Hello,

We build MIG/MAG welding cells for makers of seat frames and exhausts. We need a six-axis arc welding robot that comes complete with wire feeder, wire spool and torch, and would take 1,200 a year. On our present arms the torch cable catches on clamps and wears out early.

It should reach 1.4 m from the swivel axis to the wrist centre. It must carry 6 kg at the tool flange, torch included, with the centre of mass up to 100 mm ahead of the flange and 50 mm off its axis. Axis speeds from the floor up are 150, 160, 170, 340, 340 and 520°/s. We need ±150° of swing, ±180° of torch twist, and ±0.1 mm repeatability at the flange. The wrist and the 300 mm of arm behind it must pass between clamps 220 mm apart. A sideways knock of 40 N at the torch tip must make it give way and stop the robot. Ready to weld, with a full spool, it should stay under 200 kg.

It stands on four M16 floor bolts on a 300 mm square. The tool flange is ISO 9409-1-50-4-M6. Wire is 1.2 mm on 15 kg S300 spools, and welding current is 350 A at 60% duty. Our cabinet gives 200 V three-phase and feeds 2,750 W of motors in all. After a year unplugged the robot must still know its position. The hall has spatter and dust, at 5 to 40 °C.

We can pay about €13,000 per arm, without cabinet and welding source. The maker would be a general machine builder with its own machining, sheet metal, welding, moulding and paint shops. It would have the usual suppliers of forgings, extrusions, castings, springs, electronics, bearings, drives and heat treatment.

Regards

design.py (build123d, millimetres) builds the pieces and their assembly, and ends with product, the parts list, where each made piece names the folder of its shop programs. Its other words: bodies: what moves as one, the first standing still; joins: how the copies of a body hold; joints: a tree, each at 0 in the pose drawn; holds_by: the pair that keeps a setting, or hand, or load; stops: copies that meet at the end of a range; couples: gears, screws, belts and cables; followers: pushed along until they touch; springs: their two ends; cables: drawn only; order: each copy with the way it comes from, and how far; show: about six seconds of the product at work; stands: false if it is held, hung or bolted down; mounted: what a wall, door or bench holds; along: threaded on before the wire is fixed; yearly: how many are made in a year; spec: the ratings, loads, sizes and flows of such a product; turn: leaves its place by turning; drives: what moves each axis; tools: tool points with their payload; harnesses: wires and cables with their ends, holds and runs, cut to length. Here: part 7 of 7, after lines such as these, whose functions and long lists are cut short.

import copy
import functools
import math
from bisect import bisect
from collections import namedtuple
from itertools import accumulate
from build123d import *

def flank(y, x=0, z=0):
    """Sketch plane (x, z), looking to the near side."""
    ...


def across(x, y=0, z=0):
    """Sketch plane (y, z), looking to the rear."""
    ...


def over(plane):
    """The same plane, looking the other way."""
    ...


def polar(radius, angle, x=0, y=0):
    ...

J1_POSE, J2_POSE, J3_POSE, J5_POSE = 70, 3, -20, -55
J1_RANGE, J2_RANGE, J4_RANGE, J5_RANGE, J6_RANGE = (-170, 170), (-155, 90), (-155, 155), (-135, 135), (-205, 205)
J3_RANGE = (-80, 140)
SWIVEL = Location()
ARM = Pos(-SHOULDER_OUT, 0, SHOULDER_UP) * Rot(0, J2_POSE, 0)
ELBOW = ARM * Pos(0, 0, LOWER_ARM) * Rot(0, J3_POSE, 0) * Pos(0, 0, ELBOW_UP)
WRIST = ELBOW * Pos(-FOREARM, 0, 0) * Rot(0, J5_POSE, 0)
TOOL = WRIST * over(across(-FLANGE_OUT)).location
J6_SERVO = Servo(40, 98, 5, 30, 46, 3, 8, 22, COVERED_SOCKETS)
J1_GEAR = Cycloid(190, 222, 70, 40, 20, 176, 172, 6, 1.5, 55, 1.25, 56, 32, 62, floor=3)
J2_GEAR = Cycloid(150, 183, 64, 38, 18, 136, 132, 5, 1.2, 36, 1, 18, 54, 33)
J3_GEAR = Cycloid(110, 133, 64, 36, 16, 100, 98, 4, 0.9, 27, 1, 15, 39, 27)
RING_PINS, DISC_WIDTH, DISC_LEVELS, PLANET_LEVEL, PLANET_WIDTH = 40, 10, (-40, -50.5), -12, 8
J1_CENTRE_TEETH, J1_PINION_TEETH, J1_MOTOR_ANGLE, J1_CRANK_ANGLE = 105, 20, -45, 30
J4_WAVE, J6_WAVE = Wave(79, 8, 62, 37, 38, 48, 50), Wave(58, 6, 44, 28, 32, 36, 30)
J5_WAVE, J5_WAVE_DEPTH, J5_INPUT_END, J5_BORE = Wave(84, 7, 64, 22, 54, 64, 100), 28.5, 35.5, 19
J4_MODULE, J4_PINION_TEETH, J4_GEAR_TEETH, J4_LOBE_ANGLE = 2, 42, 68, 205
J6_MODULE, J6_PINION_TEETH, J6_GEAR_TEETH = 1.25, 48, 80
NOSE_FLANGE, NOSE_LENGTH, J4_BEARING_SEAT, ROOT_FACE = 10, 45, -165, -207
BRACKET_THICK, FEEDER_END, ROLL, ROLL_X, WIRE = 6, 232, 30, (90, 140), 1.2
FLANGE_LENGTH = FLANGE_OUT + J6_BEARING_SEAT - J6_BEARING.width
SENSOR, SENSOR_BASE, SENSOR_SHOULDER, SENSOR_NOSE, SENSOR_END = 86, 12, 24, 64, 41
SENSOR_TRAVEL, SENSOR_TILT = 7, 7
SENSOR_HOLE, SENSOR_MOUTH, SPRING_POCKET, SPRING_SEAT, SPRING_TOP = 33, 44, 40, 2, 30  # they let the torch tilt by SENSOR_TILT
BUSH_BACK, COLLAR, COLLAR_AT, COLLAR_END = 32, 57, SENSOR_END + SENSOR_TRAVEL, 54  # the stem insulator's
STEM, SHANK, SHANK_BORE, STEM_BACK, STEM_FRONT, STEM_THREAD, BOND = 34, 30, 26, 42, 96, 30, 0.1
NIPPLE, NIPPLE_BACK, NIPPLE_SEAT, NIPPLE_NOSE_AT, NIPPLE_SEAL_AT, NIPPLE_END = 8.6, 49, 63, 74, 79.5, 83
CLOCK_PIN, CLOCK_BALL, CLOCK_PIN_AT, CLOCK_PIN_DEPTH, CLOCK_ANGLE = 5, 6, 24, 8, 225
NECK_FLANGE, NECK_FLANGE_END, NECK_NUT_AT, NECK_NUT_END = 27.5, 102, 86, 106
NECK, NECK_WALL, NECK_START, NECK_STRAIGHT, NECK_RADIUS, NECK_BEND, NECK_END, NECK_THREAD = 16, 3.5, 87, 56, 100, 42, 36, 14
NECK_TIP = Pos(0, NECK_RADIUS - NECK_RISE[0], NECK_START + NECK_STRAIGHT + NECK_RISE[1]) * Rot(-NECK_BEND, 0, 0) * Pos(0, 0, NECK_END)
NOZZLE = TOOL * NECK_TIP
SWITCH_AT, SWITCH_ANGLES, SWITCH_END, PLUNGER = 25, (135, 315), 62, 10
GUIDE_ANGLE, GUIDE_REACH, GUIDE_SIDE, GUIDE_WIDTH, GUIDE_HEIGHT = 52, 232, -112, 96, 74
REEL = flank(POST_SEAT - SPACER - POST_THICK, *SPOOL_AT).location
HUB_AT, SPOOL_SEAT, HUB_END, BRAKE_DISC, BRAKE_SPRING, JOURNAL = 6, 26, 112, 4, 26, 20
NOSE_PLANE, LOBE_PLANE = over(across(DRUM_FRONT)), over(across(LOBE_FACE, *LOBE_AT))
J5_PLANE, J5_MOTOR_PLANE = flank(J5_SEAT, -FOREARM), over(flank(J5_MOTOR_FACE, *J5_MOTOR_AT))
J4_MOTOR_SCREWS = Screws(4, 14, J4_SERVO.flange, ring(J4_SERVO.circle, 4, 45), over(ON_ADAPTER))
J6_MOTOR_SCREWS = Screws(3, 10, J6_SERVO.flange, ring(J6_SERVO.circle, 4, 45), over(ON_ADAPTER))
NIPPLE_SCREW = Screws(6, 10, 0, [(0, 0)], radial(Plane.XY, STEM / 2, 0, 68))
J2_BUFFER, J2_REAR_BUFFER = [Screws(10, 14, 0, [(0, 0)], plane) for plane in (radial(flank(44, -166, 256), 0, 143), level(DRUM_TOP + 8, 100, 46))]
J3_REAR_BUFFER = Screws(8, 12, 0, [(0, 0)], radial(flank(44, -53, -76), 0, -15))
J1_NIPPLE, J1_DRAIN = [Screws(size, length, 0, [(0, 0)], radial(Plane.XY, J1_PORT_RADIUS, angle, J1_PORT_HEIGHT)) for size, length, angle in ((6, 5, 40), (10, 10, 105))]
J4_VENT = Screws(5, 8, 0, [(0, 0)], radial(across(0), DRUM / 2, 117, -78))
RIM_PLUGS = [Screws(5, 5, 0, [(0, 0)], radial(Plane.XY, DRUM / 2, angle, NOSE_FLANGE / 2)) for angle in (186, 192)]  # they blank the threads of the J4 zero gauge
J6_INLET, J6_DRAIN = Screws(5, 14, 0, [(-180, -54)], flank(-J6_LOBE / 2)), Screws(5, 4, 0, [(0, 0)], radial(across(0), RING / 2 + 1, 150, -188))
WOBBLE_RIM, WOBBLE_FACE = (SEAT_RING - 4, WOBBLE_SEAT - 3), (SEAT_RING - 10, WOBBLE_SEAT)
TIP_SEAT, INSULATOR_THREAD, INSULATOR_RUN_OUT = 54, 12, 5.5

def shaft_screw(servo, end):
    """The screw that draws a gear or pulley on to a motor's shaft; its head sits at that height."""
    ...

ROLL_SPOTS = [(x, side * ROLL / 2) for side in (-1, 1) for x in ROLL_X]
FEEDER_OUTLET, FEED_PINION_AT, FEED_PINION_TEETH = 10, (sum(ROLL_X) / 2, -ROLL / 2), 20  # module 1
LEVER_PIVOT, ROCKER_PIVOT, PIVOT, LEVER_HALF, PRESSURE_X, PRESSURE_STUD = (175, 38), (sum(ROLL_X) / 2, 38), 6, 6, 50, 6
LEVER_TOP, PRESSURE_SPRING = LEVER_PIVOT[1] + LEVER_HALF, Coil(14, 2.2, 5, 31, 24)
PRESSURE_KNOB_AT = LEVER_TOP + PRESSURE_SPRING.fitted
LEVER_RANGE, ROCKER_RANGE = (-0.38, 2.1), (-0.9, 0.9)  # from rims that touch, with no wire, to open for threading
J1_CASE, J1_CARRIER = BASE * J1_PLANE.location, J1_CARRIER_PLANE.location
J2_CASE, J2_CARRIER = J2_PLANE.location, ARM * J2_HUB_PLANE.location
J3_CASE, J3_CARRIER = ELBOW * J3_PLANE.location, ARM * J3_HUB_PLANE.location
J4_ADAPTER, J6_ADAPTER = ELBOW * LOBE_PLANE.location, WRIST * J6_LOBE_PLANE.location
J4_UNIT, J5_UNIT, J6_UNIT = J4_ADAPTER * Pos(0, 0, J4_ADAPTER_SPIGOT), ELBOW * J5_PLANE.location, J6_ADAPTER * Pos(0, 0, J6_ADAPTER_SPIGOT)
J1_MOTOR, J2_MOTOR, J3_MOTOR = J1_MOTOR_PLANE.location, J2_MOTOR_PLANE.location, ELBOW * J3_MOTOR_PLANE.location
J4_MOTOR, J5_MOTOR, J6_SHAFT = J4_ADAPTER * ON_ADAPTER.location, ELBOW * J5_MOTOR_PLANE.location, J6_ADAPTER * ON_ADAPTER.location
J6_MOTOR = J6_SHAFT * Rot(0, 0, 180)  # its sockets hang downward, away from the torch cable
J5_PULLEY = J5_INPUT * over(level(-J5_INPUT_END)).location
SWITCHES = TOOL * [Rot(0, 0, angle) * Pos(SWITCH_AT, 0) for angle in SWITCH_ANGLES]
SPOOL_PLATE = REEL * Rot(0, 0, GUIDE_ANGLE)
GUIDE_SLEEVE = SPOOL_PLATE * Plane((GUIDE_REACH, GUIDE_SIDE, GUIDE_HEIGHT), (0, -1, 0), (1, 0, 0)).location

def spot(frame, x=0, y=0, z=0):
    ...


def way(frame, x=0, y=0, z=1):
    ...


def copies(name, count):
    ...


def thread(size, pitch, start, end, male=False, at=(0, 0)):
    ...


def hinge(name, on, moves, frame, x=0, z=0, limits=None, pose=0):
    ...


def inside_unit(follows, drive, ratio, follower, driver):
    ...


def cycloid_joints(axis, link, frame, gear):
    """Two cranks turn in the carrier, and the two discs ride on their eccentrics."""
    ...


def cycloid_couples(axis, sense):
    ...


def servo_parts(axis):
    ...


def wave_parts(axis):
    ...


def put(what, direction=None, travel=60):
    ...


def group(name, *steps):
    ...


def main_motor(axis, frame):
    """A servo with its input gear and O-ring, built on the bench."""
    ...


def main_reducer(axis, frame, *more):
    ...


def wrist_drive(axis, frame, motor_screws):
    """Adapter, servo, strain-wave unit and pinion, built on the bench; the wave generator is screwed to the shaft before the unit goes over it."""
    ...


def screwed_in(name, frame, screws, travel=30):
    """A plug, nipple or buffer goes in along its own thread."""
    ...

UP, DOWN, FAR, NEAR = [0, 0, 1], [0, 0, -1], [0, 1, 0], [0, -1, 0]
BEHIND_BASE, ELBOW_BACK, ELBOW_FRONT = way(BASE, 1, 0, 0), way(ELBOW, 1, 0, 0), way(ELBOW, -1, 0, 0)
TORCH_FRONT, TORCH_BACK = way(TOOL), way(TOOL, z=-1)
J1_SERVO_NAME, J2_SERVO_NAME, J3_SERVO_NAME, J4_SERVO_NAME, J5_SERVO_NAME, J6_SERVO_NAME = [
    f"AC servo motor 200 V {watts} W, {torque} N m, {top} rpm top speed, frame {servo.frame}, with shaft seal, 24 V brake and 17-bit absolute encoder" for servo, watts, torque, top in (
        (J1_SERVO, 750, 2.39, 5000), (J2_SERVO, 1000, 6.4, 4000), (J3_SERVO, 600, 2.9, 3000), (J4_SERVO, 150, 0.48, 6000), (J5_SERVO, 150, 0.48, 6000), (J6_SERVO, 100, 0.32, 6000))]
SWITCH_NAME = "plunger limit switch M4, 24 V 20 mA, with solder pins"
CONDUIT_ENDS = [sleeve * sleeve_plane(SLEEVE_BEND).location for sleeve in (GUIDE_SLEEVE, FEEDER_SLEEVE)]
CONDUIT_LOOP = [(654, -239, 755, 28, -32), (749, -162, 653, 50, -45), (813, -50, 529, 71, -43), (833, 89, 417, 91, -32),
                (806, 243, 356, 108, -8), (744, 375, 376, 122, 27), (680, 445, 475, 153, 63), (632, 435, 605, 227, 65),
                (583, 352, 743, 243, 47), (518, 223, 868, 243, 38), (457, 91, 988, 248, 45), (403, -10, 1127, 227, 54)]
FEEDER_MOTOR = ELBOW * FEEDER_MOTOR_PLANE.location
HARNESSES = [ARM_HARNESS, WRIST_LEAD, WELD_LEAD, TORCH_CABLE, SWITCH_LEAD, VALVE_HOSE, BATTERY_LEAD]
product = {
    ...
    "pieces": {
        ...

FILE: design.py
        "J6 rotor": {"bought": J6_SERVO_NAME, "material": "steel", "finish": "bright steel", "grams": 118, "threads": shaft_screw(J6_SERVO, J6_SERVO.reach + 1).threads()},
        "J6 shaft screw": {"bought": "ISO4762 M3x8", "finish": "blackened steel"},
        "J6 adapter screw": {"bought": "ISO4762 M4x12", "finish": "blackened steel"},
        "J6 motor hood": {"folder": "j6_motor_hood", "material": "PC-ABS V0", "finish": "#e9dab4 plastic"},
        "Hood screw": {"bought": "ISO4762 M3x8", "finish": "blackened steel"},
        "Cable gaiter": {"folder": "cable_gaiter", "material": "rubber CR", "finish": "black rubber"},
        "Gaiter bush": {"bought": "flanged spacer bush 4.3 x 6 x 3", "material": "steel", "finish": "blackened steel", "grams": 0.6},
        "Gaiter screw": {"bought": "ISO4762 M4x10", "finish": "blackened steel"},
        "Tool flange": {"folder": "tool_flange", "material": "alloy steel 42CrMo4", "finish": "steel"},
        "Flange screw": {"bought": "ISO4762 M4x20", "finish": "blackened steel"},
        "Dowel": {"bought": "ISO2338 6x12"},
        "Sensor base": {"folder": "sensor_base", "material": "aluminium 6061-T6", "finish": "black paint"},
        "Tool screw": {"bought": "ISO4762 M6x16", "finish": "blackened steel"},
        "Shock switch": {"bought": SWITCH_NAME, "material": "stainless steel", "finish": "stainless steel", "grams": 1.1, "threads": [thread(4, 0.7, COLLAR_AT + 0.5, SWITCH_END - 2, male=True)]},
        "Clocking pin": {"bought": "ball-headed locating pin, 6 mm ball on a 5 mm shank, hardened", "material": "tool steel", "finish": "ground steel", "grams": 4},
        "Switch plunger": {"bought": SWITCH_NAME, "material": "stainless steel", "finish": "stainless steel", "grams": 0.2},
        "Sensor spring": {"folder": "sensor_spring", "material": "spring steel", "finish": "blackened steel"},
        "Wobble plate": {"folder": "wobble_plate", "material": "bearing steel 100Cr6", "finish": "ground steel"},
        "Sensor seat": {"folder": "sensor_seat", "material": "bearing steel 100Cr6", "finish": "ground steel"},
        "Torch stem": {"folder": "torch_stem", "material": "brass C360", "finish": "brass", "threads": [thread(STEM_THREAD, 1.5, STEM_FRONT, NECK_NUT_AT - 1.5, male=True)]},
        "Index pin": {"bought": "ISO2338 3x10"},
        "Stem insulator": {"folder": "stem_insulator", "material": "phenolic laminate", "finish": "brown plastic"},
        "Cable nipple": {"folder": "cable_nipple", "material": "brass C360", "finish": "brass"},
        "Crimp sleeve": {"bought": "copper crimp sleeve 17 x 16 for a coaxial torch cable", "material": "copper", "finish": "copper", "grams": 22},
        "Neck O-ring": {"bought": "ORING 10x2"},
        "Neck sleeve": {"bought": "silicone heat-shrink sleeve 24/16, 1 mm wall, 200 C", "material": "silicone", "finish": "#6f675f plastic", "grams": 9},
        "Sensor housing": {"folder": "sensor_housing", "material": "aluminium 6061-T6", "finish": "black paint"},
        "Sensor screw": {"bought": "ISO4762 M4x16", "finish": "blackened steel"},
        "Torch holder": {"folder": "torch_holder", "material": "phenolic laminate", "finish": "black plastic"},
        "Torch neck": {"folder": "torch_neck", "material": "copper", "finish": "nickel", "threads": [{"male": False, "d": 10, "pitch": 1, "from": spot(NECK_TIP), "to": spot(NECK_TIP, 0, 0, -NECK_THREAD)}]},
        "Neck flange": {"folder": "neck_flange", "material": "brass C360", "finish": "brass"},
        "Neck nut": {"folder": "neck_nut", "material": "brass C360", "finish": "brass", "threads": [thread(STEM_THREAD, 1.5, NECK_NUT_AT, STEM_FRONT + 3)]},
        "Tip holder": {"folder": "tip_holder", "material": "brass C360", "finish": "brass", "threads": [thread(10, 1, -12, -2, male=True), thread(INSULATOR_THREAD, 1, INSULATOR_RUN_OUT, 15, male=True), thread(6, 1, TIP_SEAT, TIP_SEAT - 10)]},
        "Nozzle insulator": {"bought": "MIG nozzle insulator of glass-bonded mica, 500 C, M12 x 1 in and M16 x 1 out", "material": "ceramic", "finish": "#d9c9a8 plastic", "grams": 10,
                             "threads": [thread(INSULATOR_THREAD, 1, INSULATOR_RUN_OUT, 16), thread(16, 1, 14, 24, male=True)]},
        "Contact tip": {"folder": "contact_tip", "material": "copper", "finish": "copper", "threads": [thread(6, 1, TIP_SEAT - 8, TIP_SEAT - 2, male=True)]},
        "Gas nozzle": {"folder": "gas_nozzle", "material": "copper", "finish": "copper", "threads": [thread(16, 1, 14, 26)]},
    },
    "bodies": {
        "base": ["Base-1", "J1 reducer case-1", *copies("J1 output seal", 2), "J1 case O-ring-1", *copies("J1 case screw", 12), "Harness clip-1", "Weld clip-1",
            *copies("Box clip screw", 2), "Connector box-1", *copies("Box screw", 4), "Battery board-1", *copies("Board screw", 4), "Battery-1",
            "Battery clip-1", "Battery screw-1", "Earth stud-1", "Battery lid-1", *copies("Lid screw", 4), "Connector plate-1",
            *copies("Panel screw", 6), "Power socket-1", "Signal socket-1", "Weld socket-1", "Gas inlet-1", *copies("Socket screw", 12)],
        "swivel": ["J1 carrier-1", *copies("J1 main bearing", 2), "J1 motor O-ring-1", "Swivel-1", *copies("J1 carrier screw", 8), "J1 liner-1",
            "Liner grommet-1", "J1 liner seal-1", "J1 motor frame-1", "J1 stator-1", "J1 brake-1", "J1 encoder-1",
            *copies("J1 motor bearing", 2), *copies("J1 motor screw", 4), "J2 reducer case-1", "J2 output seal-1", "J2 case O-ring-1",
            "J2 motor O-ring-1", *copies("J2 case screw", 12), "J2 motor frame-1", "J2 stator-1", "J2 brake-1", "J2 encoder-1",
            *copies("J2 motor bearing", 2), *copies("J2 motor screw", 4), "Motor cover-1", *copies("J2 cover screw", 4), "Swivel cover-1",
            *copies("Swivel cover screw", 3), "Harness clip-2", "Weld clip-2", *copies("Swivel clip screw", 2), *copies("Branch clip", 2),
            *copies("Branch clip screw", 2), "Grease nipple-1", "Grease nipple-2", "Drain plug-5", "J1 buffer-1", *copies("J2 buffer", 2),
            "Lifting eye-1", "Post spacer-1", "Spool post-1", *copies("Post screw", 2), "Spool plate-1", *copies("Plate screw", 2),
            "Spool guard-1", "Spool spindle-1", "Spindle nut-1", "Hub washer-1", "Hub nut-1", "Spool brake disc-1", "Spool spring-1",
            "Spool knob-1", "Conduit coupling-1", "Conduit sleeve-1", "Sleeve nut-1"],
        "J1 crank A": ["J1 crank-1"],
        "J1 crank B": ["J1 crank-2"],
        "J1 disc A": ["J1 cycloid disc-1"],
        "J1 disc B": ["J1 cycloid disc-2"],
        "J1 rotor": ["J1 input gear-1", "J1 shaft screw-1", "J1 rotor-1"],
        "J1 centre gear": ["J1 centre gear-1"],
        "lower arm": ["J2 carrier-1", *copies("J2 main bearing", 2), "Lower arm-1", *copies("J2 carrier screw", 8), *copies("J3 carrier screw", 8),
            "J2 hub cap-1", *copies("J2 cap screw", 4), "J3 hub cap-1", *copies("J3 cap screw", 4), *copies("Arm clip", 2),
            *copies("J2 carrier washer", 8), *copies("J3 carrier washer", 8), "J2 dowel-1", "J3 dowel-1", "Weld clip-3", "Weld clip-4",
            *copies("Cover nut", 2), *copies("Cover clip screw", 2),
            *copies("Arm clip screw", 2), "Earth stud-2", "Harness cover-1", *copies("Harness cover screw", 6), *copies("Pad screw", 4),
            "Drain plug-1", "Drain plug-2", "J3 buffer-1", "J3 carrier-1", *copies("J3 main bearing", 2)],
        "J2 crank A": ["J2 crank-1"],
        "J2 crank B": ["J2 crank-2"],
        "J2 disc A": ["J2 cycloid disc-1"],
        "J2 disc B": ["J2 cycloid disc-2"],
        "J2 rotor": ["J2 input gear-1", "J2 shaft screw-1", "J2 rotor-1"],
        "spool": ["Spool hub-1", "Drive pin-1", "Spool-1", "Wire coil-1", "Spool knob-2"],
        "elbow": ["Conduit coupling-2", "Conduit sleeve-2", "Elbow housing-1", "J3 reducer case-1", "J3 output seal-1", "J3 case O-ring-1",
            "J3 motor O-ring-1", *copies("J3 case screw", 12), "J3 motor frame-1", "J3 stator-1", "J3 brake-1", "J3 encoder-1",
            *copies("J3 motor bearing", 2), *copies("J3 motor screw", 4), "Motor cover-2", *copies("J3 cover screw", 4), "Weld clip-5",
            "Arm clip-3", *copies("Elbow clip screw", 2), "J3 buffer-2", *copies("Small plug", 3),
            "Grease nipple-3", "Grease nipple-4", "Drain plug-3", "Drain plug-4", "Drum nose-1",
            *copies("Nose screw", 8), "J4 lip seal-1", "J4 bearing outer ring-1", *copies("J4 bearing screw", 10), "Drum cap-1", "J4 liner-1",
            "J4 circular spline-1", *copies("J4 reducer screw", 8), "J4 adapter-1", *copies("J4 motor screw", 4), "J4 motor frame-1",
            "J4 stator-1", "J4 brake-1", "J4 encoder-1", *copies("J4 motor bearing", 2), *copies("J4 adapter screw", 4), "Feeder bracket-1",
            "J4 motor flange-1", "J4 brake case-1", "J4 end cap-1", "Bracket gusset-1", "Valve coil-1", "Hose fitting-1", "Hose elbow-1", "Hose clip-1", "Hose clip screw-1",
            *copies("Bracket screw", 4), "Feeder base-1", *copies("Feeder screw", 4), "Feeder body-1", *copies("Feeder body screw", 4),
            "Feeder gearbox-1", *copies("Gearbox screw", 2), "Feeder motor-1", *copies("Feeder motor screw", 2), "Wire straightener-1",
            "Straightener knob-1", "Gas valve-1", *copies("Valve screw", 2), "Pressure rod-1", "Pressure spring-1", "Pressure knob-1", "Feeder cover-1",
            "Power block-1", "Terminal boot-1", "Power pin-1", "Power pin O-ring-1", "Power pin screw-1"],
        "J3 crank A": ["J3 crank-1"],
        "J3 crank B": ["J3 crank-2"],
        "J3 disc A": ["J3 cycloid disc-1"],
        "J3 disc B": ["J3 cycloid disc-2"],
        "J3 rotor": ["J3 input gear-1", "J3 shaft screw-1", "J3 rotor-1"],
        "forearm": ["J4 bearing inner ring-1", "J4 spindle-1", "J4 gear-1", "J4 inner seal-1", *copies("J4 gear screw", 5), "Forearm-1", *copies("Root screw", 5),
            "Inspection plug-1", "J5 circular spline-1", *copies("J5 reducer screw", 12), "J5 motor frame-1", "J5 stator-1", "J5 brake-1",
            "J5 encoder-1", *copies("J5 motor bearing", 2), *copies("J5 motor screw", 4), "J5 motor plate-1", *copies("Motor plate screw", 3),
            "Timing belt-1", *copies("Standoff", 2), "Wire clip-1", "Wire clip-2", "Beam clip-1", *copies("Beam clip screw", 3),
            "Belt cover-1", *copies("Belt cover screw", 8)],
        "J4 pinion": ["J4 flexspline-1", "J4 pinion-1", *copies("J4 pinion screw", 6)],
        "J4 rotor": ["J4 wave generator-1", "J4 rotor-1", "J4 shaft screw-1"],
        "feed pinion": ["Feed pinion-1"],
        "feed roll A": ["Feed roll-1"],
        "feed roll B": ["Feed roll-2"],
        "pressure lever": ["Pressure lever-1"],
        "roll rocker": ["Roll rocker-1"],
        "pressure roll A": ["Pressure roll-1"],
        "pressure roll B": ["Pressure roll-2"],
        "wrist": ["J5 flexspline-1", "Wrist body-1", *copies("J5 output screw", 12), "J5 liner-1", "Wire clip-3", "Wrist clip screw-1",
            "Wrist side cover-1", *copies("Side cover screw", 5), "J6 bearing outer ring-1", *copies("J6 bearing screw", 8),
            "Wrist front cover-1", "J6 lip seal-1", "J6 circular spline-1", *copies("J6 reducer screw", 4),
            "J6 adapter-1", *copies("J6 motor screw", 4), "J6 motor frame-1", "J6 stator-1", "J6 brake-1", "J6 encoder-1",
            *copies("J6 motor bearing", 2), *copies("J6 adapter screw", 4), "J6 motor hood-1", *copies("Hood screw", 2), "Cable gaiter-1",
            *copies("Gaiter bush", 2), *copies("Gaiter screw", 2), "Small plug-4", "Small plug-5"],
        "J5 input": ["J5 wave generator-1", "Reducer pulley-1", *copies("Pulley screw", 6)],
        "J5 rotor": ["J5 rotor-1", "Motor pulley-1", "J5 shaft screw-1"],
        "torch": ["J6 bearing inner ring-1", "Tool flange-1", *copies("Flange screw", 4), "Dowel-1", "Sensor base-1", *copies("Tool screw", 4),
            "Clocking pin-1", "Sensor spring-1", "Sensor housing-1", "Sensor seat-1", *copies("Sensor screw", 4)],
        "J6 pinion": ["J6 flexspline-1", "J6 pinion-1", *copies("J6 pinion screw", 6)],
        "J6 rotor": ["J6 wave generator-1", "J6 rotor-1", "J6 shaft screw-1"],
        "plunger 1": ["Switch plunger-1"],
        "plunger 2": ["Switch plunger-2"],
        "torch neck": ["Wobble plate-1", "Torch stem-1", "Stem insulator-1", *copies("Shock switch", 2), "Power pin O-ring-2", "Power pin screw-2", "Neck O-ring-1", "Neck sleeve-1",
            "Torch holder-1", "Torch neck-1", "Neck flange-1", "Neck nut-1", *copies("Index pin", 2), "Cable nipple-1", "Crimp sleeve-1",
            "Tip holder-1", "Nozzle insulator-1", "Contact tip-1", "Gas nozzle-1"],
    },
    "joins": [
        ["J1 liner-1", "Swivel-1", "press"], ["J4 liner-1", "Drum cap-1", "press"], ["Drum cap-1", "Elbow housing-1", "press"], ["J5 liner-1", "Wrist body-1", "press"],
        ["J4 lip seal-1", "Drum nose-1", "press"], ["J6 lip seal-1", "Wrist front cover-1", "press"], ["Dowel-1", "Tool flange-1", "press"],
        ["Liner grommet-1", "J1 liner-1", "press"], ["J1 liner seal-1", "J1 carrier-1", "press"], ["Clocking pin-1", "Sensor base-1", "press"], ["Battery-1", "Battery clip-1", "clamp"],
        ["J4 inner seal-1", "J4 gear-1", "press"], ["J2 dowel-1", "J2 carrier-1", "press"], ["J3 dowel-1", "J3 carrier-1", "press"],
        ["Terminal boot-1", "Power block-1", "clamp"], ["Feeder cover-1", "Feeder body-1", "press"],
        *[[pin, "Torch stem-1", "press"] for pin in copies("Index pin", 2)], ["Crimp sleeve-1", "Cable nipple-1", "crimp"],
        ["Sensor seat-1", "Sensor housing-1", "press"], ["Wrist front cover-1", "Wrist body-1", "press"],
        ["Stem insulator-1", "Torch stem-1", "glue"], ["Stem insulator-1", "Wobble plate-1", "glue"],  # heat-cured epoxy, in a jig that clocks the index pins to the plate's slot
        ["Neck nut-1", "Torch holder-1", "press"],  # on a knurl
        ["Neck flange-1", "Torch neck-1", "solder"],  # hard silver solder, by torch
        ["Neck sleeve-1", "Torch neck-1", "press"],  # it is shrunk on by heat
        ["Conduit sleeve-1", "Conduit coupling-1", "press"], ["Conduit sleeve-2", "Conduit coupling-2", "press"],
        *[[switch, "Stem insulator-1", "glue"] for switch in copies("Shock switch", 2)],  # threadlocker on their threads, once their switching points are set
        ["Spool guard-1", "Spool plate-1", "weld"],  # TIG stitches round the outside
        # Anaerobic thread sealant holds the grease in, and the plugs off the gears.
        ["Drain plug-5", "Swivel-1", "glue"], *[[plug, "Lower arm-1", "glue"] for plug in copies("Drain plug", 2)],
        *[[plug, "Elbow housing-1", "glue"] for plug in ("Drain plug-3", "Drain plug-4", "Small plug-1")],
        *[[plug, "Wrist body-1", "glue"] for plug in ("Small plug-4", "Small plug-5")],
        ["Bracket gusset-1", "Feeder bracket-1", "weld"],
        *[[nut, "Harness cover-1", "weld"] for nut in copies("Cover nut", 2)],
    ],

    "joints": [
        hinge("J1", "base", "swivel", J1_CASE, limits=J1_RANGE, pose=-J1_POSE),
        hinge("J2", "swivel", "lower arm", J2_CASE, limits=J2_RANGE, pose=J2_POSE),
        hinge("J3", "lower arm", "elbow", J3_CASE, limits=J3_RANGE, pose=J3_POSE),
        hinge("J4", "elbow", "forearm", ELBOW * across(J4_BEARING_SEAT).location, limits=J4_RANGE),
        hinge("J5", "forearm", "wrist", ELBOW * over(J5_PLANE).location, limits=J5_RANGE, pose=J5_POSE),
        hinge("J6", "wrist", "torch", TOOL, z=-FLANGE_LENGTH, limits=J6_RANGE),
        *cycloid_joints("J1", "swivel", J1_CARRIER, J1_GEAR),
        *cycloid_joints("J2", "lower arm", J2_CARRIER, J2_GEAR),
        *cycloid_joints("J3", "lower arm", J3_CARRIER, J3_GEAR),
        hinge("J1 centre gear", "swivel", "J1 centre gear", J1_CARRIER),
        hinge("J1 rotor", "swivel", "J1 rotor", J1_MOTOR),
        hinge("J2 rotor", "swivel", "J2 rotor", J2_MOTOR),
        hinge("J3 rotor", "elbow", "J3 rotor", J3_MOTOR),
        hinge("J4 pinion", "elbow", "J4 pinion", J4_UNIT),
        hinge("J4 rotor", "elbow", "J4 rotor", J4_MOTOR),
        hinge("J5 input", "forearm", "J5 input", J5_PULLEY),
        hinge("J5 rotor", "forearm", "J5 rotor", J5_MOTOR),
        hinge("J6 pinion", "wrist", "J6 pinion", J6_UNIT),
        hinge("J6 rotor", "wrist", "J6 rotor", J6_MOTOR),
        hinge("wire feed", "elbow", "feed pinion", ELBOW * flank(0, *FEED_PINION_AT).location),
        hinge("pressure lever", "elbow", "pressure lever", ELBOW * over(flank(0, *LEVER_PIVOT)).location, limits=LEVER_RANGE),
        hinge("roll rocker", "pressure lever", "roll rocker", ELBOW * flank(0, *ROCKER_PIVOT).location, limits=ROCKER_RANGE) | {"holds_by": "load"},
        *[hinge(roll, on, roll, ELBOW * flank(0, *at).location)
          for roll, on, at in zip(("feed roll A", "feed roll B", "pressure roll A", "pressure roll B"), ("elbow", "elbow", "roll rocker", "roll rocker"), ROLL_SPOTS)],
        hinge("spool", "swivel", "spool", REEL, z=HUB_END / 2) | {"holds_by": ["Spool brake disc-1", "Spool hub-1"]},
        # A knock pushes the torch back against the sensor's spring or tilts it, any way, over the rim of its cone; either works a switch and stops the robot.
        {"name": "shock sensor", "type": "turn-slide", "on": "torch", "moves": "torch neck", "at": spot(TOOL, *polar(WOBBLE_RIM[0] / 2, CLOCK_ANGLE), WOBBLE_RIM[1]), "axis": TORCH_BACK,
         "about": way(TOOL, *polar(1, CLOCK_ANGLE - 90), 0), "range": {"slide": [0, SENSOR_TRAVEL], "turn": [0, SENSOR_TILT]}},
        *[{"name": f"shock switch {k}", "type": "slide", "on": "torch neck", "moves": f"plunger {k}", "at": spot(place, z=SENSOR_END + PLUNGER), "axis": TORCH_FRONT, "range": [0, SENSOR_TRAVEL]}
          for k, place in enumerate(SWITCHES, 1)],
    ],
    "followers": [{"joint": f"shock switch {k}", "between": [f"Switch plunger-{k}", "Sensor housing-1"], "toward": -1} for k in (1, 2)],
    "stops": [{"joint": "shock sensor.slide", "at": 0, "between": ["Wobble plate-1", "Sensor seat-1"]},
              {"joint": "shock sensor.slide", "at": SENSOR_TRAVEL, "between": ["Stem insulator-1", "Sensor housing-1"]}],
    "springs": [{"copy": "Sensor spring-1", "from": ["torch", spot(TOOL, z=SPRING_SEAT)], "to": ["torch neck", spot(TOOL, z=SPRING_TOP)]},
                {"copy": "Pressure spring-1", "from": ["elbow", spot(ELBOW, PRESSURE_X, 0, PRESSURE_KNOB_AT)], "to": ["pressure lever", spot(ELBOW, PRESSURE_X, 0, LEVER_TOP)]}],
    "couples": [
        *cycloid_couples("J1", 1), *cycloid_couples("J2", 1), *cycloid_couples("J3", -1),
        inside_unit("J1 centre gear", "J1 crank A", -J1_GEAR.planet / J1_GEAR.sun, "J1 centre gear-1", "J1 crank-1"),
        inside_unit("J1 rotor", "J1 centre gear", J1_CENTRE_TEETH / J1_PINION_TEETH, "J1 input gear-1", "J1 centre gear-1"),
        inside_unit("J2 rotor", "J2 crank A", -J2_GEAR.planet / J2_GEAR.sun - 1 / RING_PINS, "J2 input gear-1", "J2 crank-1"),
        inside_unit("J3 rotor", "J3 crank A", -J3_GEAR.planet / J3_GEAR.sun - 1 / RING_PINS, "J3 input gear-1", "J3 crank-1"),
        {"follows": "J4 pinion", "drive": "J4", "ratio": J4_GEAR_TEETH / J4_PINION_TEETH, "between": ["J4 pinion-1", "J4 gear-1"]},
        inside_unit("J4 rotor", "J4 pinion", -J4_WAVE.ratio, "J4 wave generator-1", "J4 flexspline-1"),
        inside_unit("J5 input", "J5", -J5_WAVE.ratio, "J5 wave generator-1", "J5 flexspline-1"),
        {"follows": "J5 rotor", "drive": "J5 input", "between": ["Motor pulley-1", "Reducer pulley-1"], "belt": "Timing belt-1"},
        {"follows": "J6 pinion", "drive": "J6", "ratio": -J6_GEAR_TEETH / J6_PINION_TEETH, "between": ["J6 pinion-1", "Tool flange-1"]},
        inside_unit("J6 rotor", "J6 pinion", -J6_WAVE.ratio, "J6 wave generator-1", "J6 flexspline-1"),
        {"follows": "feed roll A", "drive": "wire feed", "ratio": -FEED_PINION_TEETH / ROLL, "between": ["Feed roll-1", "Feed pinion-1"]},
        {"follows": "feed roll B", "drive": "wire feed", "ratio": -FEED_PINION_TEETH / ROLL, "between": ["Feed roll-2", "Feed pinion-1"]},
        {"follows": "pressure roll A", "drive": "feed roll A", "ratio": -1, "between": ["Pressure roll-1", "Feed roll-1"]},
        {"follows": "pressure roll B", "drive": "feed roll B", "ratio": -1, "between": ["Pressure roll-2", "Feed roll-2"]},
    ],
    # Motor torque x ratio x efficiency (0.8 cycloidal, 0.7 strain wave), or the reducer's rating where that is less.
    "drives": [
        {"joint": "J1", "by": ["J1 stator-1", "J1 rotor-1"], "rated": 229, "peak": 685, "speed": 150, "brake": True},
        {"joint": "J2", "by": ["J2 stator-1", "J2 rotor-1"], "rated": 600, "peak": 1500, "speed": 160, "brake": True},
        {"joint": "J3", "by": ["J3 stator-1", "J3 rotor-1"], "rated": 240, "peak": 610, "speed": 170, "brake": True},
        {"joint": "J4", "by": ["J4 stator-1", "J4 rotor-1"], "rated": 27, "peak": 70, "speed": 340, "brake": True},
        {"joint": "J5", "by": ["J5 stator-1", "J5 rotor-1"], "rated": 31, "peak": 70, "speed": 340, "brake": True},
        {"joint": "J6", "by": ["J6 stator-1", "J6 rotor-1"], "rated": 6.4, "peak": 14, "speed": 520, "brake": True},
        # The feeder's motor turns the pinion through the worm in its gearbox
        {"joint": "wire feed", "by": ["Feeder gearbox-1", "Feed pinion-1"], "rated": 1.3, "peak": 2.6, "speed": 2100},
    ],
    "tools": [{"on": "Tool flange-1", "at": spot(TOOL), "payload_kg": 6}],
    "harnesses": HARNESSES,
    "cables": [
        {"d": 11, "finish": "#16506e plastic", "through": [  # the wire conduit
            ["swivel", spot(CONDUIT_ENDS[0]), way(CONDUIT_ENDS[0])],
            *[["swivel", [x, y, z], way(Rot(0, 0, bearing) * Rot(0, -climb, 0), 1, 0, 0)] for x, y, z, bearing, climb in CONDUIT_LOOP],
            ["elbow", spot(CONDUIT_ENDS[1]), way(CONDUIT_ENDS[1], z=-1)]]},
        {"d": WIRE, "finish": "copper", "through": [  # welding wire from the coil to the conduit
            ["swivel", spot(SPOOL_PLATE, 8, -125, GUIDE_HEIGHT), way(GUIDE_SLEEVE)], ["swivel", spot(GUIDE_SLEEVE, z=-8), way(GUIDE_SLEEVE)]]},
        {"d": WIRE, "finish": "copper", "through": [  # between the feed rolls
            ["elbow", spot(ELBOW, FEEDER_END), ELBOW_FRONT], ["elbow", spot(ELBOW, FEEDER_OUTLET), ELBOW_FRONT]]},
        {"d": 4, "finish": "steel", "through": [  # the coiled liner that guides it on to the contact tip; the gas flows round it
            *[["torch neck", spot(TOOL, z=z), TORCH_FRONT] for z in (NIPPLE_BACK, NECK_START + NECK_STRAIGHT)],
            *[["torch neck", spot(NOZZLE, z=z), way(NOZZLE)] for z in (-NECK_END, TIP_SEAT - 8)]]},
        {"d": WIRE, "finish": "copper", "through": [  # its stick-out
            ["torch neck", spot(NOZZLE, z=78), way(NOZZLE)], ["torch neck", spot(NOZZLE, z=103), way(NOZZLE)]]},
    ],
    "order": [
        # base
        put(["Base-1"]),
        main_reducer("J1", J1_CASE, "J1 centre gear-1", "J1 output seal-2"), group("sealed J1 reducer", put(["@J1 reducer"]), put(["J1 liner seal-1"], DOWN)),
        put(["@sealed J1 reducer"], UP, 100), put(copies("J1 case screw", 12), UP, 90),
        put(["Connector box-1"], BEHIND_BASE), put(copies("Box screw", 4), BEHIND_BASE, 180), put(["Battery board-1"], UP, 130), put(copies("Board screw", 4), UP, 130),
        group("battery", put(["Battery clip-1"]), put(["Battery-1"], BEHIND_BASE)), put(["@battery"], UP, 130), put(["Battery screw-1", "Earth stud-1"], UP, 130),
        # swivel
        group("swivel", put(["Swivel-1"]), put(["J1 liner-1"], DOWN), put(["Liner grommet-1", "J1 buffer-1"], DOWN)), put(["@swivel"], UP, 120), put(copies("J1 carrier screw", 8), UP, 160),
        main_motor("J1", J1_MOTOR), put(["@J1 motor"], UP, 150), put(copies("J1 motor screw", 4), UP, 170),
        screwed_in("Grease nipple-1", SWIVEL, J1_NIPPLE), screwed_in("Drain plug-5", SWIVEL, J1_DRAIN), screwed_in("J2 buffer-1", SWIVEL, J2_BUFFER),
        put(["Grease nipple-2", "J2 buffer-2"], UP), put(["Lifting eye-1"], [1, 0, 0]),
        main_reducer("J2", J2_CASE), put(["@J2 reducer"], FAR, 100), put([*copies("J2 case screw", 12), "J2 dowel-1"], FAR),
        # lower arm
        put(["Lower arm-1"], FAR), put(copies("J2 carrier washer", 8), FAR), put(copies("J2 carrier screw", 8), FAR, 100),
        main_motor("J2", J2_MOTOR), put(["@J2 motor"], NEAR, 130), put(copies("J2 motor screw", 4), NEAR, 140),
        put(["Motor cover-1"], NEAR), put(copies("J2 cover screw", 4), NEAR), put(copies("Pad screw", 4), NEAR), put(["J3 buffer-1"], way(ARM, -1, 0, 0)),
        # elbow
        main_reducer("J3", J3_CASE), group("elbow", put(["Elbow housing-1"]), put(["@J3 reducer"], FAR, 160), put([*copies("J3 case screw", 12), "J3 dowel-1"], FAR), put(["Grease nipple-3"], NEAR),
                                           put(["Grease nipple-4"], ELBOW_BACK), screwed_in("J3 buffer-2", ELBOW, J3_REAR_BUFFER), screwed_in("Small plug-1", ELBOW, J4_VENT)),
        put(["@elbow"], NEAR, 120), put(copies("J3 carrier washer", 8), FAR), put(copies("J3 carrier screw", 8), FAR, 100),
        main_motor("J3", J3_MOTOR), put(["@J3 motor"], NEAR, 190), put(copies("J3 motor screw", 4), NEAR, 140),
        put(["Motor cover-2"], NEAR), put(copies("J3 cover screw", 4), NEAR), put(copies("Drain plug", 2), FAR, 80), put(["Drain plug-3", "Drain plug-4"], ELBOW_BACK),
        put(["J2 hub cap-1", "J3 hub cap-1"], FAR), put([*copies("J2 cap screw", 4), *copies("J3 cap screw", 4)], FAR),
        group("nose", put(["Drum nose-1"]), put(["J4 lip seal-1"], ELBOW_FRONT), put(["J4 bearing outer ring-1", "J4 bearing inner ring-1"], ELBOW_BACK),
              put(copies("J4 bearing screw", 10), ELBOW_BACK), put(["J4 spindle-1"], ELBOW_FRONT), put(["J4 gear-1"], ELBOW_BACK),
              put([*copies("J4 gear screw", 5), "J4 inner seal-1"], ELBOW_BACK)),
        put(["@nose"], ELBOW_FRONT), put(copies("Nose screw", 8), ELBOW_FRONT), *[screwed_in(f"Small plug-{k}", ELBOW * NOSE_PLANE.location, plug) for k, plug in enumerate(RIM_PLUGS, 2)],
        # forearm
        put(["Forearm-1"], ELBOW_FRONT), put(copies("Root screw", 5), ELBOW_BACK, 170),
        group("J4 liner", put(["Drum cap-1"]), put(["J4 liner-1"], ELBOW_FRONT)), put(["@J4 liner"], ELBOW_BACK, 160),
        wrist_drive("J4", J4_ADAPTER, J4_MOTOR_SCREWS), put(["@J4 drive"], ELBOW_BACK, 220), put([f"J4 adapter screw-{k}" for k in (1, 3, 4)], ELBOW_BACK, 120),
        {"put": ["J4 adapter screw-2"], "path": [way(ELBOW, 30, 0, 0), way(ELBOW, 0, -100, 0)]},
        put(wave_parts("J5"), NEAR, 80), put([*copies("J5 reducer screw", 12), "Inspection plug-1"], NEAR), put(["Reducer pulley-1"], FAR), put(copies("Pulley screw", 6), FAR),
        group("J5 motor", put(["J5 motor plate-1"]), put(servo_parts("J5"), NEAR), put(copies("J5 motor screw", 4), NEAR, 100), put(["Motor pulley-1"], FAR), put(["J5 shaft screw-1"], FAR)),
        put(["@J5 motor"], FAR, 100), put(["Timing belt-1"], FAR), put(copies("Motor plate screw", 3), FAR), put(copies("Standoff", 2), FAR),
        # wrist
        group("wrist", put(["Wrist body-1"]), put(["J5 liner-1"], FAR), put(["J6 bearing outer ring-1", "J6 bearing inner ring-1"], TORCH_FRONT),
              put(copies("J6 bearing screw", 8), TORCH_FRONT), put(["Tool flange-1"], TORCH_FRONT), put([*copies("Flange screw", 4), "Dowel-1"], TORCH_FRONT),
              put(["Wrist front cover-1"], TORCH_FRONT), put(["J6 lip seal-1"], TORCH_FRONT),
              screwed_in("Small plug-4", WRIST, J6_INLET), screwed_in("Small plug-5", WRIST, J6_DRAIN)),
        put(["@wrist"], NEAR, 100), put(copies("J5 output screw", 12), NEAR),
        wrist_drive("J6", J6_ADAPTER, J6_MOTOR_SCREWS), put(["@J6 drive"], TORCH_BACK), put(copies("J6 adapter screw", 4), TORCH_BACK),
        # shock sensor
        group("sensor base", put(["Sensor base-1"]), put(["Clocking pin-1"], TORCH_FRONT)),
        put(["@sensor base"], TORCH_FRONT), put(copies("Tool screw", 4), TORCH_FRONT), put(["Sensor spring-1"], TORCH_FRONT),
        group("sensor head", put(["Sensor housing-1"]), put(["Sensor seat-1"], TORCH_BACK), put(["Wobble plate-1"], TORCH_BACK), put(["Stem insulator-1"], TORCH_FRONT),
              put(["Torch stem-1"], TORCH_FRONT), *[put([f"Shock switch-{k}", f"Switch plunger-{k}"], TORCH_FRONT) for k in (1, 2)], put([*copies("Index pin", 2), "Neck O-ring-1"], TORCH_FRONT)),
        put(["@sensor head"], TORCH_FRONT), put(copies("Sensor screw", 4), TORCH_FRONT),
        # feeder; it comes whole from its maker
        group("bracket", put(["Feeder bracket-1"]), put(["Bracket gusset-1"], NEAR)), put(["@bracket"], ELBOW_BACK, 160), put(copies("Bracket screw", 4), way(ELBOW), 30),
        group("pressure rolls", put(["Roll rocker-1"]), put(copies("Pressure roll", 2), NEAR), put(["Pressure lever-1"], NEAR), put(copies("Feed roll", 2), way(ELBOW, z=-1))),
        group("feeder", put(["Feeder base-1", "Feeder body-1", "Power block-1", "Feeder gearbox-1", "Feeder motor-1", "Wire straightener-1", "Straightener knob-1", "Feed pinion-1"]),
              put(["@pressure rolls"], FAR), *[put([f"Pressure {part}-1"], way(ELBOW)) for part in ("rod", "spring", "knob")], put(["Feeder cover-1"], FAR),
              put([*copies("Feeder body screw", 4), *copies("Gearbox screw", 2)], NEAR, 100), put(copies("Feeder motor screw", 2), way(FEEDER_MOTOR), 160)),
        put(["@feeder"], way(ELBOW), 120),
        put(copies("Feeder screw", 4), way(ELBOW, z=-1), 20),
        group("valve", put(["Gas valve-1", "Valve coil-1"]), put(["Hose fitting-1"], ELBOW_FRONT), put(["Hose elbow-1"], ELBOW_BACK)),
        put(["@valve"], NEAR), put([*copies("Valve screw", 2), "Hose clip-1"], NEAR), put(["Hose clip screw-1"], NEAR),
        # the harnesses are drawn in from the open box and laid in their clips; then the clips are screwed shut, and the panel and covers go on
        put([*copies("Harness clip", 2), *copies("Weld clip", 2), *copies("Branch clip", 2)], UP, 110), put(["Weld clip-5", "Arm clip-3"], ELBOW_BACK),
        put([*copies("Arm clip", 2), "Beam clip-1", *copies("Wire clip", 2), "Earth stud-2"], FAR), put(["Wire clip-3"], NEAR),
        put([*copies("Arm clip screw", 2), *copies("Beam clip screw", 3)], FAR), put(["Wrist clip screw-1"], NEAR),
        group("harness cover", put(["Harness cover-1"]), put(copies("Cover nut", 2), NEAR)), put(["@harness cover"], FAR), put(copies("Harness cover screw", 6), FAR),
        put(["Weld clip-3", "Weld clip-4"], FAR), put(copies("Cover clip screw", 2), FAR), put(copies("Elbow clip screw", 2), ELBOW_BACK),
        put([*copies("Box clip screw", 2), *copies("Swivel clip screw", 2), *copies("Branch clip screw", 2)], UP, 110),
        group("panel", put(["Connector plate-1"]), put(["Power socket-1", "Signal socket-1", "Weld socket-1", "Gas inlet-1"], BEHIND_BASE), put(copies("Socket screw", 12), BEHIND_BASE)),
        put(["@panel"], BEHIND_BASE), put(copies("Panel screw", 6), BEHIND_BASE), put(["Terminal boot-1"], ELBOW_BACK, 32),
        put(["Wrist side cover-1"], NEAR, 12), put(copies("Side cover screw", 5), NEAR), put(["J6 motor hood-1"], TORCH_BACK, 102), put(copies("Hood screw", 2), TORCH_BACK, 25),
        put(["Belt cover-1"], FAR), put(copies("Belt cover screw", 8), FAR), put(["Swivel cover-1"], UP, 40), put(copies("Swivel cover screw", 3), UP, 20),
        put(["Battery lid-1"], UP), put(copies("Lid screw", 4), UP),
        # the torch cable comes with both its ends crimped on; the gaiter waits on it until the nipple is clamped
        group("power pin", put(["Power pin-1"]), put(["Power pin O-ring-1"], ELBOW_BACK)), put(["@power pin"], ELBOW_FRONT), put(["Power pin screw-1"], way(ELBOW)),
        group("cable end", put(["Cable nipple-1"]), put(["Power pin O-ring-2"], TORCH_FRONT), put(["Crimp sleeve-1"], TORCH_BACK)), put(["@cable end"], TORCH_BACK, 150),
        screwed_in("Power pin screw-2", TOOL, NIPPLE_SCREW),
        put(["Cable gaiter-1"], TORCH_BACK), put(copies("Gaiter bush", 2), TORCH_BACK), put(copies("Gaiter screw", 2), TORCH_BACK),
        # torch
        group("neck", put(["Torch neck-1"]), put(["Neck flange-1"], TORCH_BACK), put(["Neck sleeve-1"]) | {"along": "Torch neck-1"},
              *[put([name]) | {"along": "Neck sleeve-1"} for name in ("Neck nut-1", "Torch holder-1")]), put(["@neck"], TORCH_FRONT, 80),
        put(["Tip holder-1"], way(NOZZLE)), put(["Nozzle insulator-1"], way(NOZZLE)), put(["Contact tip-1"], way(NOZZLE)), put(["Gas nozzle-1"], way(NOZZLE), 90),
        # spool
        put(["Post spacer-1"], NEAR), put(["Spool post-1"], NEAR), put(copies("Post screw", 2), NEAR, 90),
        group("guard", put(["Spool plate-1"]), put(["Spool guard-1"], NEAR)), put(["@guard"], NEAR, 120),
        put([*copies("Plate screw", 2), "Spool spindle-1"], NEAR), put(["Spindle nut-1"], FAR), put(["Spool hub-1"], NEAR, 140), put(["Drive pin-1"], NEAR, 140),
        put(["Hub washer-1"], NEAR), put(["Hub nut-1"], NEAR), put(["Spool brake disc-1"], NEAR), put(["Spool spring-1"], NEAR), put(["Spool knob-1"], NEAR), put(["Spool-1", "Wire coil-1"], NEAR, 140), put(["Spool knob-2"], NEAR),
        put(["Conduit coupling-1", "Conduit sleeve-1"], way(GUIDE_SLEEVE)), put(["Sleeve nut-1"], way(GUIDE_SLEEVE, z=-1), 20),
        put(["Conduit coupling-2", "Conduit sleeve-2"], ELBOW_BACK),
    ],
    "show": [
        {"move": {"J1": 35, "J2": -28, "J3": 12, "J4": 25, "J5": 12, "J6": -40}, "seconds": 1.3},
        {"move": {"J1": 58, "J2": -32, "J3": 18, "J4": -25, "J5": 10, "J6": 40, "wire feed": -1440, "spool": 115}, "seconds": 2.5, "steady": True},
        {"move": {"J1": 20, "J2": 8, "J3": 20, "J4": -70, "J5": 45, "J6": 180}, "seconds": 1.2},
        {"move": {"J1": 0, "J2": 0, "J3": 0, "J4": 0, "J5": 0, "J6": 0}, "seconds": 1.2},
    ],
    "stands": False,
    "mounted": ["Base-1"],
    # 155 kg of arm; feeder, torch, spool holder and the full spool are an estimate of 26 kg.
    "spec": {"grams": 181000, "volts": 200, "watts": 2750, "mates": [["Base-1", "holes 300"], ["Tool flange-1", "PCD 50"]],
             "flows": [{"of": "argon", "bar": 0.2, "in": spot(TOOL, z=NIPPLE_BACK + 2), "out": spot(NOZZLE, 5, z=90), "bore": 2}]},  # the torch; hoses and valve lead to it
}
